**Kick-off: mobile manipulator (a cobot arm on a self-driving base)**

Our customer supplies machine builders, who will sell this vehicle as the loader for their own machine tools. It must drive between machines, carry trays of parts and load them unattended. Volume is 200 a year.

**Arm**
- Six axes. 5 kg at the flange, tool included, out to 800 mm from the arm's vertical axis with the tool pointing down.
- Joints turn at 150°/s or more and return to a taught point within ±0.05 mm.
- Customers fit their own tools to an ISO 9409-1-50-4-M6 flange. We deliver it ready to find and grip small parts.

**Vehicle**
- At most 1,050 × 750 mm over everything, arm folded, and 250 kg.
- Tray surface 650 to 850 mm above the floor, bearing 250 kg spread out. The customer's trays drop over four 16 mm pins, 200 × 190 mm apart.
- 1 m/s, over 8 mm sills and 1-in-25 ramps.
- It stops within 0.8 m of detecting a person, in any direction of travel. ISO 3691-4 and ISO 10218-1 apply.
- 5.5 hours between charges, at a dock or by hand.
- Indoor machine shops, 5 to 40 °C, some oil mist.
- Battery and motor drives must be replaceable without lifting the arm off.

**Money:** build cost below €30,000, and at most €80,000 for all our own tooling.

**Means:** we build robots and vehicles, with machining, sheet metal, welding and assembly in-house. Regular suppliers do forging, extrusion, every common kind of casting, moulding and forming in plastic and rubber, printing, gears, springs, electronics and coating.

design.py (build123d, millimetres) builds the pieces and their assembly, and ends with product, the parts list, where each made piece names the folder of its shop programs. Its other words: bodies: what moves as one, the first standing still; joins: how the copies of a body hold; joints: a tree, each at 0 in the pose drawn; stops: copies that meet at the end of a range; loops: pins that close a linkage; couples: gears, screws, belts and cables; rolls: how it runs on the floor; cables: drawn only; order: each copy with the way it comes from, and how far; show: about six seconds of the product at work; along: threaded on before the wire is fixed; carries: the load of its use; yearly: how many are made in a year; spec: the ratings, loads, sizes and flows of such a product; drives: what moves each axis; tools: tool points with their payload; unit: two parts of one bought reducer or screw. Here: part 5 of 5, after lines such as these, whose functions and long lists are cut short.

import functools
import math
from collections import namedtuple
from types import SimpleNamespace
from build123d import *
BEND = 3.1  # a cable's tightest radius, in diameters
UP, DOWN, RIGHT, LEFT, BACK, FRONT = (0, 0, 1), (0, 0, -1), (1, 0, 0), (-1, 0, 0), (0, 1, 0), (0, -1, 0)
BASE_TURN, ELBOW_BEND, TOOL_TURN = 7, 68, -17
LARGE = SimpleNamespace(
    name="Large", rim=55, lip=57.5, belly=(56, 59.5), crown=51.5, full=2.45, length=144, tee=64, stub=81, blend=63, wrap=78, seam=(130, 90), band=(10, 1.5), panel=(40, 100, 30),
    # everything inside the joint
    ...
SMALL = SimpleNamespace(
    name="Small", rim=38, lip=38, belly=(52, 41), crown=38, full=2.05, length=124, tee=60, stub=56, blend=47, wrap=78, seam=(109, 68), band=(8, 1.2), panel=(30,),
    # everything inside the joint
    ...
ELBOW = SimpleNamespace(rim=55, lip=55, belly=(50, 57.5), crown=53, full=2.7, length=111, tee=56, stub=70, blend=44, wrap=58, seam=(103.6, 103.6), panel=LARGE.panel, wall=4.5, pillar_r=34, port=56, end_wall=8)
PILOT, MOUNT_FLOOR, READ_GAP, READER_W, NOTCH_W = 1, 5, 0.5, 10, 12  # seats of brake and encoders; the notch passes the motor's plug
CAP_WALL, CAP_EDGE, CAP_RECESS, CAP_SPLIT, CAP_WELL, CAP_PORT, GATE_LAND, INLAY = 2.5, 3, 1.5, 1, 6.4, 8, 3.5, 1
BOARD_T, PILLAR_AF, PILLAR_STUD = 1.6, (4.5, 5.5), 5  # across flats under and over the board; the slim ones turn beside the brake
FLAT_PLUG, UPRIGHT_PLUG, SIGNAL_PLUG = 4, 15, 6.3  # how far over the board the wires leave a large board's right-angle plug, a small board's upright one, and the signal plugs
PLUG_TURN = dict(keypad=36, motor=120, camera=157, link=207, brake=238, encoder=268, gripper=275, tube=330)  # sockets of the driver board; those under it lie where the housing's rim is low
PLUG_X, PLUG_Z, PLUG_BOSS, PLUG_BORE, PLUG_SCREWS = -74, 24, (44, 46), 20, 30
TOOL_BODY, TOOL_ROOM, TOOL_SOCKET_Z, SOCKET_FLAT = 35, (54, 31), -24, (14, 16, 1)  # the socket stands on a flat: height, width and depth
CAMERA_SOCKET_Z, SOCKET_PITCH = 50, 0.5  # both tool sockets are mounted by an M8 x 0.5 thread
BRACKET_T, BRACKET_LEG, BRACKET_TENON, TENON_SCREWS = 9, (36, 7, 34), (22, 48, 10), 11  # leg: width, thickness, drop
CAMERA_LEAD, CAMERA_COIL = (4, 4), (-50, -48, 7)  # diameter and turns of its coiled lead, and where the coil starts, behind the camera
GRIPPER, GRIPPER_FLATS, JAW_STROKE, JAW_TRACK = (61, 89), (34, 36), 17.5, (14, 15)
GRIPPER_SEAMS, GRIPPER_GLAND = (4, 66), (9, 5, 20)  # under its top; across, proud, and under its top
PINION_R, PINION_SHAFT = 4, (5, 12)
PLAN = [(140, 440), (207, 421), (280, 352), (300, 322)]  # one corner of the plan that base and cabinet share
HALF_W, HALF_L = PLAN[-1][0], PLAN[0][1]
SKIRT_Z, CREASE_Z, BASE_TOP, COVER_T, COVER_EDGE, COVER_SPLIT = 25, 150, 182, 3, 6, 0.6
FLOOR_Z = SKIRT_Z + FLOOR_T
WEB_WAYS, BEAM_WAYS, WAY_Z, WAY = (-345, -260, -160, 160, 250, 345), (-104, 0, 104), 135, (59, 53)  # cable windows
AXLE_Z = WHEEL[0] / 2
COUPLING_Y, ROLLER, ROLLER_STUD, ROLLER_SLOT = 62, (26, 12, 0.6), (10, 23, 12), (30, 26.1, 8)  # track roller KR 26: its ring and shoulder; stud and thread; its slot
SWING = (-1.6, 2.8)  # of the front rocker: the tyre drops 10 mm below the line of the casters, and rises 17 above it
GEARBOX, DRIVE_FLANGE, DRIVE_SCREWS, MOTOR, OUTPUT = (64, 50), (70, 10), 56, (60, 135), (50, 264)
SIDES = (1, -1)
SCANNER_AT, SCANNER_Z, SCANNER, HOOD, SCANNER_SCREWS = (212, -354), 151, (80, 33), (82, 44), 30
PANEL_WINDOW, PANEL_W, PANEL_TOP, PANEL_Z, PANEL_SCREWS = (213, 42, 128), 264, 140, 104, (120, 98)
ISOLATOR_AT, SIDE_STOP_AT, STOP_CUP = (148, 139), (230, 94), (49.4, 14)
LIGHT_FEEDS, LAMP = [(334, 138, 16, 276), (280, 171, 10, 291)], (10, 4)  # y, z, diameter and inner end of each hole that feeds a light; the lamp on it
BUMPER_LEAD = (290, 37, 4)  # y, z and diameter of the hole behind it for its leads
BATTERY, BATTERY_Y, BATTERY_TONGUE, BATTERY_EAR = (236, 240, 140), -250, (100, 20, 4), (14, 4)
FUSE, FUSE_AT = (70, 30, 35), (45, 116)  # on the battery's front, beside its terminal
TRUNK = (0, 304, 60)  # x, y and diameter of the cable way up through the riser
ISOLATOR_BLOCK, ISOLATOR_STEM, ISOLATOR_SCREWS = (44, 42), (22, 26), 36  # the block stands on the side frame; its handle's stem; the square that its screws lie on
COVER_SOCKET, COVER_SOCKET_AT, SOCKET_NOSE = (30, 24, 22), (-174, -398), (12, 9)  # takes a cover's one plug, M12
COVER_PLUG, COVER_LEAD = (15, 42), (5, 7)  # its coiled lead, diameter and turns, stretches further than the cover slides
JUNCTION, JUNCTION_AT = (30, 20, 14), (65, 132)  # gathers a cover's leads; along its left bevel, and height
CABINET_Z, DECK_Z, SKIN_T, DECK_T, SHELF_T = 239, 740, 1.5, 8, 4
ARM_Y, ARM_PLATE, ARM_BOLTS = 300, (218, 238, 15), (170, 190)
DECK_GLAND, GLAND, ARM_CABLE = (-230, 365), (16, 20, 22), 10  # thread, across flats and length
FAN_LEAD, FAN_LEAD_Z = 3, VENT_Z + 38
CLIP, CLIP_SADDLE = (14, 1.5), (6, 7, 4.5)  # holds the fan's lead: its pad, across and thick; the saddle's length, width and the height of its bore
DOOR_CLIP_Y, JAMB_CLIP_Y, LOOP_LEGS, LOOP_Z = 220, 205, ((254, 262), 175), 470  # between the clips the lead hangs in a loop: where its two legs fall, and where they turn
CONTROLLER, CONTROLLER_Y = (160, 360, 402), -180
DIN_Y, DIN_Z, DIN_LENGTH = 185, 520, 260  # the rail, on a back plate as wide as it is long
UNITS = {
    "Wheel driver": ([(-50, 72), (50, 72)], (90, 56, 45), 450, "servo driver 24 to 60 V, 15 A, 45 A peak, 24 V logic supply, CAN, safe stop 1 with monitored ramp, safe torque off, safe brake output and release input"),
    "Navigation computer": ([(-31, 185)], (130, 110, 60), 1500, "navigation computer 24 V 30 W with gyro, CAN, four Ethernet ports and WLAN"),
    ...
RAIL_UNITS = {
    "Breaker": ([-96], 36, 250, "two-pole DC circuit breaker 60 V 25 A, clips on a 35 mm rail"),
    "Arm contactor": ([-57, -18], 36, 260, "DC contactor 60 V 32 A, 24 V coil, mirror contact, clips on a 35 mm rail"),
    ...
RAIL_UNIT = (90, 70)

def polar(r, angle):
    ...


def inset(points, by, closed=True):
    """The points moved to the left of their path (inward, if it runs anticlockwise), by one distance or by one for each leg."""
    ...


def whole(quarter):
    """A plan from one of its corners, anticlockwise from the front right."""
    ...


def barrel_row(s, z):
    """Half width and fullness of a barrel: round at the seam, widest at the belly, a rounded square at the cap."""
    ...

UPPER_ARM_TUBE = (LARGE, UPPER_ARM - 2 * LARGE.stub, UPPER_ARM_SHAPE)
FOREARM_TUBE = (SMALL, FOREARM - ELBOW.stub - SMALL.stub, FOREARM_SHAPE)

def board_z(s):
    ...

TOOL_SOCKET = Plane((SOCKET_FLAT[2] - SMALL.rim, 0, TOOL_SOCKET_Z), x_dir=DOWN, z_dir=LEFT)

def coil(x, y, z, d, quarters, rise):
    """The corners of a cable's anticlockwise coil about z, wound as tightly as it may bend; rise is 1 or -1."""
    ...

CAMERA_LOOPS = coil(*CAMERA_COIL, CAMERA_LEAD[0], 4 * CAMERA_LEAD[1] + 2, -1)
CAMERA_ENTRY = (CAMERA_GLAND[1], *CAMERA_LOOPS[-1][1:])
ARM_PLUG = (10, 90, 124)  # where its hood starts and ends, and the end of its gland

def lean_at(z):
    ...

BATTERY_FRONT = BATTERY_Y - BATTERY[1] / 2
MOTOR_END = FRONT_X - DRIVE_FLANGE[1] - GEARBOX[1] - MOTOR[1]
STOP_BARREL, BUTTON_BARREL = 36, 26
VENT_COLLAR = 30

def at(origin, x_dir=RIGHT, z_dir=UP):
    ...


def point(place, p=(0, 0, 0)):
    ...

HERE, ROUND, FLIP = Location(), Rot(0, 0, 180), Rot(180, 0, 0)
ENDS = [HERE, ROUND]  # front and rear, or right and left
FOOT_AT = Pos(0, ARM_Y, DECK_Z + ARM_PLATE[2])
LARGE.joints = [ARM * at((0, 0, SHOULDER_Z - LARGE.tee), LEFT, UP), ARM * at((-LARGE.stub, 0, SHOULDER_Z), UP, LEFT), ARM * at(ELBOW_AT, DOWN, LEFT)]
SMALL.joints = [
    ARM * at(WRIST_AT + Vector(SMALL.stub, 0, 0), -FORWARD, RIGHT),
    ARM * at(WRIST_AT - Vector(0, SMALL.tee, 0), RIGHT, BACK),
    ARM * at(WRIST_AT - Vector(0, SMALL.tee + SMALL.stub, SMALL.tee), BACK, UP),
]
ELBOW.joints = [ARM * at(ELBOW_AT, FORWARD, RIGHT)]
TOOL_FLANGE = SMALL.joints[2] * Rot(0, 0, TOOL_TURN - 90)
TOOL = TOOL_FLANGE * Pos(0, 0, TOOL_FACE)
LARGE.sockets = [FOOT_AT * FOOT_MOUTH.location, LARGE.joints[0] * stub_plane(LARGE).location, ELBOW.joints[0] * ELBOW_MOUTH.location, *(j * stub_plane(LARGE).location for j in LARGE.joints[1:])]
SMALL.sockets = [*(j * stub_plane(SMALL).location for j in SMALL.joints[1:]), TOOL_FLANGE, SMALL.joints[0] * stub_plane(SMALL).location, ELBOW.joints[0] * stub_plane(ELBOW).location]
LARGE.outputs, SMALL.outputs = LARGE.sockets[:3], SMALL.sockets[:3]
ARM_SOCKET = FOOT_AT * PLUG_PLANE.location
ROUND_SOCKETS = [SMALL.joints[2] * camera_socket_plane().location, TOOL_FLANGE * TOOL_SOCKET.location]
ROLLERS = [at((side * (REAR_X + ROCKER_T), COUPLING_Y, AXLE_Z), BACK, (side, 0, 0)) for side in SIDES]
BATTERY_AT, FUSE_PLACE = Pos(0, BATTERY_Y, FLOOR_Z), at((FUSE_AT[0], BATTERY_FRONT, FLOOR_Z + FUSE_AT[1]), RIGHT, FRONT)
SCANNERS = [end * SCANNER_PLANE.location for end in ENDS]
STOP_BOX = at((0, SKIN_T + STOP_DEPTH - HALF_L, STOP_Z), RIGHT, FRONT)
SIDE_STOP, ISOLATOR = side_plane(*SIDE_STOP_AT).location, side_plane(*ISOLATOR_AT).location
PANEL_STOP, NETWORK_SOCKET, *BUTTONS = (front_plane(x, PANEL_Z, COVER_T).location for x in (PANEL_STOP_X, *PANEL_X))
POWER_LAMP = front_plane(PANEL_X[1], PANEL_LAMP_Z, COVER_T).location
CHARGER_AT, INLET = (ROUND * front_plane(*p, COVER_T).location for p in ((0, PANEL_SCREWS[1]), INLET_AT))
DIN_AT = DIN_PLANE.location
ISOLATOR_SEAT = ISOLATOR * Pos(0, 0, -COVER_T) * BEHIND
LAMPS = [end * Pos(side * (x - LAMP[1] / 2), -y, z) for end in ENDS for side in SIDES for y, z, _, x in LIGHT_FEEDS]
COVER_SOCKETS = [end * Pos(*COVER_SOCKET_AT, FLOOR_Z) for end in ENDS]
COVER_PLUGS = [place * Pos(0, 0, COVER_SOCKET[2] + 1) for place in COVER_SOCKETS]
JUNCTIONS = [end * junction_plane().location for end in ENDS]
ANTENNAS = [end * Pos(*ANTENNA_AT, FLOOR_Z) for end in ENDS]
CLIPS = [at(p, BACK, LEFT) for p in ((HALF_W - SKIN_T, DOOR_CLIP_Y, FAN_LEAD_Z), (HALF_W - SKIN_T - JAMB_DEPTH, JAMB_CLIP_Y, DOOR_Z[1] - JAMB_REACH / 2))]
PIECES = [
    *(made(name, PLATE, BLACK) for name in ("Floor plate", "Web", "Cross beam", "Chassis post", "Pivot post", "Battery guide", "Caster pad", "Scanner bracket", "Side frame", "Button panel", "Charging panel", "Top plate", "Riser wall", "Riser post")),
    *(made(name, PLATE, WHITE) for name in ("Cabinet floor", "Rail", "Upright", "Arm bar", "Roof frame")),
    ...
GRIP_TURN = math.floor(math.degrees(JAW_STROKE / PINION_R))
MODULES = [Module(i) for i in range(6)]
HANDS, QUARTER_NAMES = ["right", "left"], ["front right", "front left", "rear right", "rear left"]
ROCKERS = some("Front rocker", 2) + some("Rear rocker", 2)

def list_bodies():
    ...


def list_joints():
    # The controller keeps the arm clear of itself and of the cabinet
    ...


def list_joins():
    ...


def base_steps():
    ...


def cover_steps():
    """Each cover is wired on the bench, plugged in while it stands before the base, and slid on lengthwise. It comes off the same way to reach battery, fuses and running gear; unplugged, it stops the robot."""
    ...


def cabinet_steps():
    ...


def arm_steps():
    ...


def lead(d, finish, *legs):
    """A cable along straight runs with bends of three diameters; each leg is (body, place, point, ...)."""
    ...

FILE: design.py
def harness(s, *legs):
    """The arm's bus from board to board: loose high-flex cores in two rows, which slide on each other as a joint twists them; the last pair is the CAN bus."""
    (pairs, d), cables = s.cores, []
    marks = [(body, Vector(point(place, p))) for body, place, *points in legs for p in points]
    runs = [(b - a).normalized() for (_, a), (_, b) in zip(marks, marks[1:])]
    across = runs[0].cross(runs[1]).normalized()
    for column, colours in enumerate([("red", "black")] * pairs + [("yellow", "green")]):
        for row, colour in zip((-0.5, 0.5), colours):
            aside, core = (across * (column - pairs / 2) + across.cross(runs[0]) * row) * d, []
            for (body, p), u, v in zip(marks, runs[:1] + runs, runs + runs[-1:]):
                mitre = aside - u * (aside.dot(u + v) / u.dot(u + v))
                aside = mitre - v * mitre.dot(v)
                core.append((body, HERE, tuple(p + mitre)))
            cables.append(lead(d, colour, *core))
    return cables


def through_tube(m):
    """From the plug on top of a joint's board, down its wire tube and out of its output flange. A large board's plug lies flat, and points at the tube."""
    s, top, turn = m.s, board_z(m.s) + BOARD_T, PLUG_TURN["tube"]
    if s is LARGE:
        marks = [(*polar(r, turn), top + rise) for r, rise in ((s.plug_r + 4, 1), (s.plug_r - 4, FLAT_PLUG))]
    else:
        marks = [(*polar(s.plug_r, turn), top + rise) for rise in (0, UPRIGHT_PLUG + 5.5)]
    return [(m.case, m.at, *marks, (0, 0, marks[-1][2])), (m.out, m.at, (0, 0, 0))]


def through_branch(m):
    """From the plug under the back of a joint's board, loosely round the motor and into the branch: this bow is the slack."""
    s, turn = m.s, PLUG_TURN["link"]
    knee = s.back + 3 * s.cores[1]
    bow = [(*polar(s.way_r, turn + (360 - turn) * k / 6), s.tee + (knee - s.tee) * (1 - (k / 5) ** 1.5)) for k in range(1, 6)]
    return [(m.case, m.at, (*polar(s.plug_r, turn), board_z(s)), (*polar(s.plug_r, turn), knee), *bow, (s.way_r + 4, 0, s.tee))]


def back(legs):
    return [(body, place, *points[::-1]) for body, place, *points in legs[::-1]]


def slack(body, place, length, aside):
    """A bow in a link, which is drawn out when the link is parted."""
    return body, place, (0, 0, 0), (aside, 0, length / 6), (-aside, 0, length / 2), (aside, 0, length * 5 / 6), (0, 0, length)


def arm_cables():
    J, L, S = MODULES, LARGE, SMALL
    cables = [
        *harness(L, *through_tube(J[0]), ("vehicle", FOOT_AT, (0, 0, PLUG_Z - 12), (PLUG_X + 40, 0, PLUG_Z - 12), (PLUG_X + 22, 0, PLUG_Z), (PLUG_X, 0, PLUG_Z))),
        *harness(L, *through_tube(J[1]), *back(through_branch(J[0]))),
        *harness(L, *through_branch(J[1]), slack("upper arm", L.sockets[3], UPPER_ARM_TUBE[1], 28), *back(through_branch(J[2]))),
        *harness(S, *through_tube(J[2]), ("forearm", ELBOW.joints[0], (0, 0, ELBOW.tee)), slack("forearm", S.sockets[4], FOREARM_TUBE[1], 19), *back(through_branch(J[3]))),
        *harness(S, *through_tube(J[3]), *back(through_branch(J[4]))),
        *harness(S, *through_tube(J[4]), *back(through_branch(J[5]))),
    ]
    for m in J:
        s, under, brake, reader = m.s, board_z(m.s), m.s.back + 7, m.s.reader - MOUNT_FLOOR / 2
        cables += [
            lead(s.lead[1], "red", (m.case, m.at * Rot(0, 0, PLUG_TURN["motor"]), (s.lead[0], 0, s.stator[1]), (s.plug_r, 0, under))),
            lead(1.5, "black", (m.case, m.at * Rot(0, 0, PLUG_TURN["brake"]), (s.brake[0] / 2, 0, brake), (s.plug_r, 0, brake), (s.plug_r, 0, under))),
            lead(1.2, "white", (m.case, m.at * Rot(0, 0, PLUG_TURN["encoder"]), (s.brake[0] / 2, 0, reader), (s.plug_r, 0, reader), (s.plug_r, 0, under))),
        ]
    wrist, top = J[5].at, board_z(S) + BOARD_T
    out, keys, grip = barrel_row(S, CAMERA_SOCKET_Z)[0] - 5, polar(S.plug_r, PLUG_TURN["keypad"]), polar(S.plug_r, PLUG_TURN["gripper"])
    drop = (0, -barrel_row(S, CAMERA_SOCKET_Z)[0] - 14, CAMERA_COIL[2])  # straight under the camera's plug
    gland = -BRACKET_T - GRIPPER_GLAND[2]
    return cables + [
        lead(1.2, "white", ("second wrist", wrist, (0, 0, S.length - CAP_RECESS), (0, 0, top + 19), (*keys, top + 19), (*keys, top))),
        lead(2.5, "grey", ("second wrist", wrist, (*grip, top), (*grip, top + SIGNAL_PLUG + 8), (0, 0, top + SIGNAL_PLUG + 8)), ("tool", TOOL_FLANGE, (0, 0, 0), (0, 0, TOOL_SOCKET_Z), (TOOL_SOCKET.origin.X + 5, 0, TOOL_SOCKET_Z))),
        lead(1.2, "white", ("second wrist", wrist * Rot(0, 0, 180 + TOOL_TURN), (out, 0, CAMERA_SOCKET_Z), (out - 4.5, 0, CAMERA_SOCKET_Z), (out - 4.5, 0, S.back + 4), (S.plug_r, 0, board_z(S)))),
        # The camera's lead is 500 long; wrapped round the flange at the end of wrist 3's range it needs 350, which its coil pays out.
        lead(CAMERA_LEAD[0], "black", ("second wrist", ROUND_SOCKETS[0], (23, 0, 14), (27, 0, 14)), ("tool", TOOL, drop, *CAMERA_LOOPS, CAMERA_ENTRY)),
        lead(4, "black", ("tool", ROUND_SOCKETS[1], (23, 0, 14)), ("tool", TOOL, (TOOL_SOCKET.origin.X - 14, 0, gland), (-GRIPPER[0] / 2 - GRIPPER_GLAND[1], 0, gland))),
    ]


def terminal(name, dx=0, dy=0, k=0):
    (x, y), height = UNITS[name][0][k], UNITS[name][1][2]
    return x + dx, y + dy, FLOOR_Z + height


def on_rail(name, end, along=0, out=30, k=0):
    """A terminal under (-1) or on top of (1) a unit on the cabinet's rail."""
    return point(DIN_AT, (RAIL_UNITS[name][0][k] + along, end * RAIL_UNIT[0] / 2, out))


def course(start, *moves, end):
    """From start by the moves, each naming the coordinates that change, then level to the end's x and y, and onto it."""
    points = [tuple(start)]
    for move in (*moves, dict(zip("xy", end)), dict(z=end[2])):
        points.append(tuple(move.get(axis, v) for axis, v in zip("xyz", points[-1])))
    return [p for p, before in zip(points, [None] + points) if p != before]


def wire(d, finish, start, *moves, end):
    return lead(d, finish, ("vehicle", HERE, *course(start, *moves, end=end)))


def pair(finish, start, *moves, end, on=HERE):
    """A feed and its black return, 1.4 across each, side by side along one course."""
    return [lead(1.4, colour, ("vehicle", on * Pos(aside, aside, aside), *course(start, *moves, end=end))) for colour, aside in ((finish, 0.5), ("black", -0.5))]


# The base's wiring runs at these heights, through the chassis' windows and the aisles beside battery and hatch: power on the right, signals on the left
LOW, MIDDLE, HIGH = WAY_Z - 13, WAY_Z, WAY_Z + 13
AISLE, LANE, PANEL_GAP = BATTERY[0] / 2 + 8, BEAM_WAYS[2], BATTERY_FRONT - 14
to = dict
safety, computer, block, converter, contactor, relay, fuses, driver = (functools.partial(terminal, name) for name in (
    "Safety controller", "Navigation computer", "Power block", "Converter", "Contactor", "Charging relay", "Charging fuses", "Wheel driver"))
breaker, arm_contactor, safety_relay, terminals, network = (functools.partial(on_rail, name) for name in RAIL_UNITS)


def driver_link(d, finish, reach, dy):
    """From the right wheel driver to the left one."""
    return wire(d, finish, driver(-reach, dy, 1), to(z=driver()[2] + 3.5 * d), end=driver(reach, dy, 0))


def power_cables():
    pack, switch = BATTERY_FRONT, point(ISOLATOR_SEAT, (0, 0, -ISOLATOR_BLOCK[1]))[0]
    fuse_in, fuse_out = (point(FUSE_PLACE, (side * FUSE[0] / 2, 0, 20)) for side in (-1, 1))
    aisle = to(y=-175), to(x=AISLE + 1, y=-140), to(y=-95)
    cables = [
        wire(6, "red", fuse_in, to(x=-20), end=(-20, pack, fuse_in[2])),
        wire(6, "red", fuse_out, to(x=AISLE + 8, z=MIDDLE + 6), *aisle, to(x=LANE + 6, y=-20), to(y=WEB_WAYS[3] - 18), end=(switch, WEB_WAYS[3] - 18, MIDDLE + 6)),
        wire(6, "red", (switch, WEB_WAYS[3] + 2, HIGH - 2), to(x=LANE + 4), end=block(33, -5)),
        wire(6, "black", (AISLE - 31, pack, MIDDLE - 6), to(y=pack - 20), to(x=AISLE + 8, z=MIDDLE - 1), *aisle, to(x=LANE - 4, y=20), end=block(25, 15)),
        wire(6, "red", (switch, WEB_WAYS[3] - 6, LOW + 8), to(x=AISLE), to(y=fuses()[1]), end=fuses(15)),
        wire(5, "red", fuses(-15, -6), to(z=LOW - 30), end=relay(15, -7)),
        wire(5, "red", point(CHARGER_AT, (4, 0, -14)), to(y=402), end=relay(-15, 7)),
        wire(5, "black", point(CHARGER_AT, (-4, 0, -14)), to(y=395), end=block(-25, 22)),
        wire(5, "red", point(INLET, (4, 0, -BUTTON_BARREL)), to(y=393), to(z=LOW - 32), end=fuses(0, 8)),
        wire(5, "black", point(INLET, (-4, 0, -BUTTON_BARREL)), to(y=393), to(z=LOW - 10), end=block(-12, 22)),
        wire(6, "red", block(10, 22), to(z=LOW - 2), end=contactor(-10, 5)),
        wire(6, "orange", contactor(22, -15), to(z=LOW - 4), to(y=60), end=driver(25, -12, 1)),
        wire(6, "black", block(33, -24), to(z=LOW - 4), to(y=72), end=driver(18, 0, 1)),
        driver_link(6, "orange", 30, -20),
        driver_link(6, "black", 30, -10),
        wire(5, "red", block(-15, -22), to(z=LOW - 22), end=converter(-8, 38)),
        wire(4, "red", converter(-18, -10), to(z=LOW - 12), end=computer(50, -11)),
        wire(4, "red", converter(-22, 30), to(z=LOW - 2), end=safety(38, -42)),
        wire(3, "red", converter(20, -40), to(z=LOW - 6), end=driver(38, 20, 1)),
        driver_link(3, "red", 36, 6),
    ]
    for k, side in enumerate(SIDES):
        x = side * (MOTOR_END + 40)
        cables += [lead(6, "orange", (f"front {HANDS[k]} rocker", HERE, (x, 0, AXLE_Z + MOTOR[0] / 2 + 6), (x, 0, MIDDLE + 5)), ("vehicle", HERE, (x, driver(0, -22)[1], MIDDLE + 5), driver(side * 14, -22, 1 - k)))]
    return cables


def signal_cables():
    scanner_plugs, scanner_data = ([(point(place, (32, SCANNER[0] / 2, SCANNER_Z + z)), dict(zip("xy", point(place, (32, 64, 0))))) for place in SCANNERS] for z in (6, 14))
    cables = [
        wire(4, "yellow", safety(38, 35), to(z=LOW + 4), end=contactor(0, 15)),
        wire(3, "yellow", safety(0, 40), to(z=LOW - 8), end=relay()),
        wire(3, "yellow", safety(-36, -44), to(z=LOW - 6), to(y=92), end=driver(-34, 20, 0)),
        wire(3, "yellow", safety(-40, -44), to(z=LOW - 6), to(y=82), end=driver(-20, 10, 1)),
        wire(4, "blue", computer(-11, 45), to(z=LOW + 8), end=safety(28, -42)),
        wire(4, "violet", computer(21, -45), to(z=LOW - 2), end=driver(40, 22, 0)),
        wire(4, "violet", computer(41, -45), to(z=LOW - 2), end=driver(-40, 22, 1)),
        wire(3, "yellow", point(PANEL_STOP, (0, 0, 1 - STOP_BARREL)), to(y=PANEL_GAP - 7), to(x=-AISLE, z=MIDDLE + 5), to(y=310), end=safety(-30, -10)),
        wire(4, "violet", (-70, BATTERY_FRONT, HIGH), to(y=PANEL_GAP), to(x=-AISLE), to(y=200), end=computer(-45, 15)),
        *pair("red", point(POWER_LAMP, (0, 0, -10)), to(y=PANEL_GAP), to(x=-AISLE), to(y=-200, z=LOW + 10), to(y=190), end=computer(-57, 5)),
        wire(4, "yellow", *scanner_plugs[0], to(x=175, y=WEB_WAYS[1], z=HIGH), to(x=AISLE - 2), to(y=-150, z=HIGH + 6), to(y=-85), to(x=-LANE - 12), to(y=290), end=safety(-15, -30)),
        wire(4, "yellow", *scanner_plugs[1], to(x=-175, y=-WEB_WAYS[1], z=HIGH), to(x=-60), end=safety(10, -25)),
        wire(4, "blue", *scanner_data[0], to(x=175, y=WEB_WAYS[1] + 10, z=HIGH), to(x=AISLE + 7), to(y=-175), to(x=AISLE + 2, y=-140), to(y=-75), to(x=-LANE - 4), to(y=165), end=computer(-35, -20)),
        wire(4, "blue", *scanner_data[1], to(x=-180, y=-WEB_WAYS[1] - 10, z=HIGH), to(x=-110), to(x=-85, y=225), end=computer(-24, 40)),
        driver_link(3, "grey", 36, 0),
    ]
    # Brake button to the wheel drivers, reset button to the safety controller; start and power buttons and the network socket to the computer
    ends = [driver(-35, -6, 0), safety(-30, -20), *(computer(-57, -35 + 10 * k) for k in range(3))]
    for k, (place, end) in enumerate(zip(BUTTONS[::-1] + [NETWORK_SOCKET], ends)):
        cables += [wire(3, "grey", point(place, (0, 0, -BUTTON_BARREL)), to(y=PANEL_GAP + 3.5 * (3 - k)), to(x=4 - AISLE, z=LOW - 7 + 3.2 * k), to(y=end[1]), end=end)]
    return cables

def socket_cables():
    """From each cover's socket: bumper and stop button to the safety controller, lamps to the computer. From each antenna, a coaxial lead to the computer."""
    def rise(place, x, z):
        return point(place, (x, COVER_SOCKET[1] / 2, 12)), to(y=point(place, (x, 22, 0))[1]), to(z=z)

    front, rear = COVER_SOCKETS
    return [
        wire(3, "yellow", *rise(front, 11, LOW), to(y=WEB_WAYS[0]), to(x=-AISLE - 4), to(y=335), end=safety(-30, 15)),
        wire(3, "white", *rise(front, 7, MIDDLE + 1), to(y=WEB_WAYS[0]), to(x=-AISLE - 4), to(y=215), end=computer(-57, 30)),
        wire(3, "yellow", *rise(rear, 11, HIGH - 2), to(y=WEB_WAYS[5]), end=safety(15, 25)),
        wire(3, "white", *rise(rear, 7, HIGH + 6), to(y=WEB_WAYS[5]), to(x=-26), end=computer(5, 30)),
        wire(3, "black", *rise(ANTENNAS[0], -9, LOW + 5), to(y=WEB_WAYS[0]), to(x=AISLE + 2), to(y=-68), to(x=-LANE + 4), to(y=145), end=computer(-15, -40)),
        wire(3, "black", *rise(ANTENNAS[1], -9, LOW + 5), to(y=WEB_WAYS[5]), to(x=-LANE), to(y=205), end=computer(-40, 20)),
    ]


def cover_cables():
    """What is wired on a cover ends at its junction, and nothing but the coiled lead from there joins it to the chassis."""
    (w, h, t), (d, turns), half = JUNCTION, COVER_LEAD, LAMP[0] / 2
    left_pin, right_pin, bumper_pin, entry = (point(JUNCTIONS[0], p) for p in ((w / 2, 6, t / 2), (-w / 2, 7, 3), (w / 2, -6, t / 2), (0, -h / 2, t / 2)))
    stop, stop_pin = point(SIDE_STOP, (0, 11, 6 - STOP_CUP[1] - STOP_BARREL)), point(JUNCTIONS[1], (w / 2, 0, t - 3))
    bumper = (lean_at(BUMPER_LEAD[1]) - HALF_W - 0.6, -BUMPER_LEAD[0], BUMPER_LEAD[1])
    wall = inset(whole(PLAN), COVER_T + lean_at(CREASE_Z) + 2.3)
    across = [to(x=wall[k][0], y=wall[k][1], z=PANEL_TOP + 4.5) for k in (1, 0, -1, -2)]  # taped to the cover, over the panel
    plug = point(COVER_PLUGS[0], (0, 0, COVER_PLUG[1]))
    *loops, last = (point(at((plug[0], plug[1] + BEND * d + 0.5, LOW + 8), FRONT, LEFT), p) for p in coil(0, 0, 0, d, 4 * turns - 3, 1))
    cables = [wire(3, "yellow", stop, to(z=stop_pin[2]), to(y=stop_pin[1] - 20), end=stop_pin)]
    for end in ENDS:
        cables += [lead(d, "black", ("vehicle", end, plug, *loops, *course(last, to(z=plug[2] + 2), end=entry)))]
        cables += pair("yellow", bumper, to(x=25 - HALF_W), to(z=bumper_pin[2]), to(y=bumper_pin[1] + 17), end=bumper_pin, on=end)
        for lamps, run, pin in ((LAMPS[:2], across, right_pin), (LAMPS[2:4], [], left_pin)):
            (x, y, z), (u, v, upper) = map(point, lamps)
            cables += pair("white", (x, y, z + half), to(z=CREASE_Z + 2), end=(u, v, upper - half), on=end)
            cables += pair("white", (x, y - half, z), to(y=y - half - 7), *run, dict(zip("xyz", pin)), end=pin, on=end)
    return cables


def fan_lead():
    """Clipped to the door and to the jamb; between the clips it hangs in a loop beside the hinges, which spreads as the door opens."""
    (door_x, _, _), (jamb_x, _, jamb_z) = (point(clip, (0, 0, CLIP_SADDLE[2])) for clip in CLIPS)
    door_leg, jamb_leg = LOOP_LEGS
    on_door = course((HALF_W - VENT_COLLAR, 38, FAN_LEAD_Z), to(x=255), to(y=75), to(x=door_x, y=140), to(y=DOOR_CLIP_Y + 20), end=(*door_leg, LOOP_Z))
    on_frame = course((jamb_x, jamb_leg, LOOP_Z), to(z=jamb_z), to(y=terminals(1)[1]), to(x=250), to(z=DIN_Z + 70), end=terminals(1))
    first, second = lead(FAN_LEAD, "black", ("door", HERE, *on_door)), lead(FAN_LEAD, "black", ("vehicle", HERE, *on_frame))
    return {**first, "through": first["through"] + second["through"]}


def cabinet_cables():
    (x, y, _), face, plug_z = TRUNK, CONTROLLER_Y + CONTROLLER[1] / 2, DECK_Z + ARM_PLATE[2] + PLUG_Z
    arm = course((DECK_GLAND[0], ARM_Y, plug_z), to(y=DECK_GLAND[1]), to(z=DIN_Z + 40), to(y=face + 38), to(x=-50), end=(-50, face, DIN_Z + 40))
    over, under = DIN_Z + 65, DIN_Z - 65
    return [
        wire(8, "red", block(-10, 10), to(z=HIGH), to(x=x + 10, y=y), to(z=DIN_Z - 80), end=breaker(-1)),
        wire(4, "yellow", safety(25, -8), to(z=HIGH - 4), to(x=x - 12), to(z=DIN_Z - 140), end=safety_relay(-1)),
        wire(5, "blue", computer(21, 45), to(z=LOW + 4), to(y=y - 10), to(z=DIN_Z - 160), end=network(-1)),
        wire(4, "red", converter(-22, 44), to(z=HIGH + 2), to(x=x + 2, y=y - 16), to(z=DIN_Z - 100), end=terminals(-1)),
        # The arm's feed: breaker, both contactors in series, controller
        wire(5, "red", breaker(1, 9), to(z=over), end=arm_contactor(1, 4)),
        wire(5, "orange", arm_contactor(-1), to(z=under), end=arm_contactor(-1, k=1)),
        wire(5, "orange", arm_contactor(1, k=1), to(z=over + 15), to(x=-15), end=(-15, face, over + 15)),
        wire(5, "black", breaker(1, -9), to(z=over), to(x=-30), end=(-30, face, over)),
        *(wire(3, "yellow", safety_relay(-1, 6 - 12 * k, 44), to(z=under + 6 * k), end=arm_contactor(-1, 8, 44, k)) for k in (0, 1)),
        wire(3, "red", terminals(-1, -20, 15), to(z=under), end=safety_relay(-1, 0, 15)),
        wire(3, "red", terminals(-1, 20, 15), to(z=under), end=network(-1, 0, 15)),
        wire(4, "red", terminals(1, -18), to(z=over + 38), to(x=22), end=(22, face, over + 38)),
        wire(4, "yellow", safety_relay(1), to(z=over + 30), to(x=10), end=(10, face, over + 30)),
        wire(5, "blue", network(1), to(z=over + 45), to(x=35), end=(35, face, over + 45)),
        wire(3, "yellow", point(STOP_BOX, (0, 0, SKIN_T - STOP_BARREL)), to(y=safety_relay(1, 6)[1]), end=safety_relay(1, 6)),
        lead(ARM_CABLE, "grey", ("vehicle", ARM_SOCKET, (0, 0, ARM_PLUG[2])), ("vehicle", HERE, *arm)),
        fan_lead(),
    ]


product = {
    "name": "Mobile manipulator: six-axis cobot on a self-driving base",
    "yearly": 200,
    "pieces": {name: facts for piece in PIECES for name, facts in piece.items()},
    "bodies": list_bodies(),
    "joins": list_joins(),
    "joints": list_joints(),
    "loops": [{"between": [f"front {side} rocker", f"{side} roller"], "type": "slot", "at": point(ROLLERS[k], (0, 0, ROLLER[1] / 2)), "axis": list(RIGHT), "along": list(BACK)} for k, side in enumerate(HANDS)],
    "stops": [{"joint": f"{side} suspension", "at": end, "between": [ROCKERS[k], "Cross beam-1"]} for k, side in enumerate(HANDS) for end in SWING]
    + [{"joint": "door", "at": 180, "between": ["Door leaf-1", "Hinge leaf-1"]}],
    "couples": [{"follows": m.rotor, "drive": m.axis, "ratio": m.ratio, "between": [m.one("wave generator"), m.one(m.driven)], "unit": True} for m in MODULES]
    + [{"follows": f"{side} jaw", "drive": "grip", "ratio": math.radians(PINION_R), "between": [f"Jaw-{k + 1}", "Gripper pinion-1"], "unit": True} for k, side in enumerate(HANDS)],
    # Large joints: 1.6 N m x 101 x 0.8 is 129 N m at 11 A and 176 at 15 A; the reducer bears a mean of 140 and peaks of 204, and the brake holds 202.
    # Small joints: 0.45 N m x 101 x 0.8 is 36 N m at 3 A, where the driver limits it; the reducer bears a mean of 14, peaks of 36 and blows of 70, and the brake holds 50.
    # Wheels: the drivers hold them to 820 degrees/s, which is 1.0 m/s. Every stop, a safety stop too, is a monitored ramp of 0.8 m/s2; the brakes close at standstill, and the drivers keep their peak for sills.
    "drives": [{"joint": m.axis, "by": [m.one("stator"), m.one("rotor")], "rated": m.s.torque[0], "peak": m.s.torque[1], "speed": 180, "brake": True} for m in MODULES]
    + [{"joint": f"{side} wheel", "by": [f"Wheel drive-{k + 1}", f"Wheel drive output-{k + 1}"], "rated": 23, "peak": 68, "speed": 820, "brake": True} for k, side in enumerate(HANDS)]
    + [{"joint": "grip", "by": ["Gripper-1", "Gripper pinion-1"], "rated": 0.4, "peak": 0.4, "speed": 360}],
    "tools": [{"on": "Tool flange-1", "at": point(TOOL), "payload_kg": 5}],  # of which gripper, camera and bracket take 0.9 kg
    "carries": [{"on": ["Deck-1"], "newtons": 2900}],
    "rolls": {"along": list(FRONT), "wheels": [[f"{side} wheel", f"Tyre-{k + 1}"] for k, side in enumerate(HANDS)] + [[f"{name} caster", f"Caster wheel-{k + 1}"] for k, name in enumerate(QUARTER_NAMES)]},
    # Rail 51.2 V, 60 A: battery, main fuse beside its terminal, isolator, power block. The battery reports its charge on CAN, and the vehicle docks at 10%.
    #   The charging fuses tap the battery's side of the isolator: 20 A to the socket, for a flat pack; 30 A to the dock's contacts by the charging relay, which drops when the isolator is off.
    #   Through the contactor, which the safety controller drops: two wheel drivers, 15 A each, looped from one to the other, with a black return to the block; one cable takes phases, brake and encoder to each wheel drive.
    #   Through the breaker, 25 A, and two arm contactors in series: the arm controller. It plans each move within its 48 V 20 A output, and cuts off above it; holding 5 kg at full reach takes under 3 A.
    #   That output and the bus run by the arm plug from board to board: three cores of 0.82 mm2 a pole to the elbow (20 A), two of 0.52 mm2 to the wrists (9 A), each on its own contact.
    #   Each driver board: motor by its three half bridges (large 11 A, 15 A peak, two cores of 0.82 mm2 a phase; small 3 A, 0.52 mm2), brake by a switched output, both encoders by the reader's lead.
    #   The last board also reads the keypad, and feeds the camera's socket and, through its wire tube, the gripper's, at 24 V 1 A, each by a resetting fuse.
    #   The bus has 120 ohms at each end: in the arm controller, and on the last board, the only one whose switch is closed.
    # Rail 24 V, 10 A, from the converter, ahead of the contactor: navigation computer (power and start buttons, network socket, corner lamps, both scanners' data, both antennas, CAN to wheel drivers and battery), safety controller,
    #   the cabinet's terminal block (fan, network switch, safety relay, arm controller's logic), and the wheel drivers' logic and brakes: the brake button is wired to both, and frees the wheels while the contactor is open.
    # Stop circuit, two channels: the base's two stop buttons, both bumpers and both scanners go to the safety controller, the cabinet's button to the safety relay, and each trips the other.
    #   The controller starts the wheel drivers' ramp, and after 1.5 s takes their torque off, closes their brakes and drops the contactor.
    #   The relay has the arm controller ramp down, and after 0.5 s drops both arm contactors, whatever the software does: the joints lose their 48 V, and their spring brakes close.
    #   Only the reset button re-arms the two after a stop button or a bumper: it lies on a monitored input of the controller, and counts only while the mirror contacts show all three contactors open.
    # A cable that is drawn without a black return beside it holds all of its cores in one sheath
    "cables": power_cables() + signal_cables() + socket_cables() + cover_cables() + cabinet_cables() + arm_cables(),
    "order": base_steps() + cabinet_steps() + arm_steps() + cover_steps(),
    "show": [
        {"move": {"roll": 400}, "seconds": 1.5},
        {"move": {"base": 80, "shoulder": -25, "elbow": -20, "wrist 1": -45, "wrist 2": 20, "wrist 3": -60}, "seconds": 1.5},
        {"move": {"grip": 0.8 * GRIP_TURN, "wrist 2": 0}, "seconds": 0.5},
        {"move": {"base": -7, "shoulder": -15, "elbow": -42, "wrist 1": -57, "wrist 3": 17}, "seconds": 1.5},
        {"move": {"grip": 0}, "seconds": 0.5},
        {"move": {"base": 0, "shoulder": 0, "elbow": 0, "wrist 1": 0, "wrist 3": 0}, "seconds": 1},
    ],
    "spec": {"grams": 221000, "size": [2 * (HALF_W + 30), 2 * (HALF_L + 23), None], "volts": 51.2, "watts": 260, "run_hours": 5.5, "mates": [["Tool flange-1", "PCD 50"], ["Foot-1", "PCD 132"]]},
}
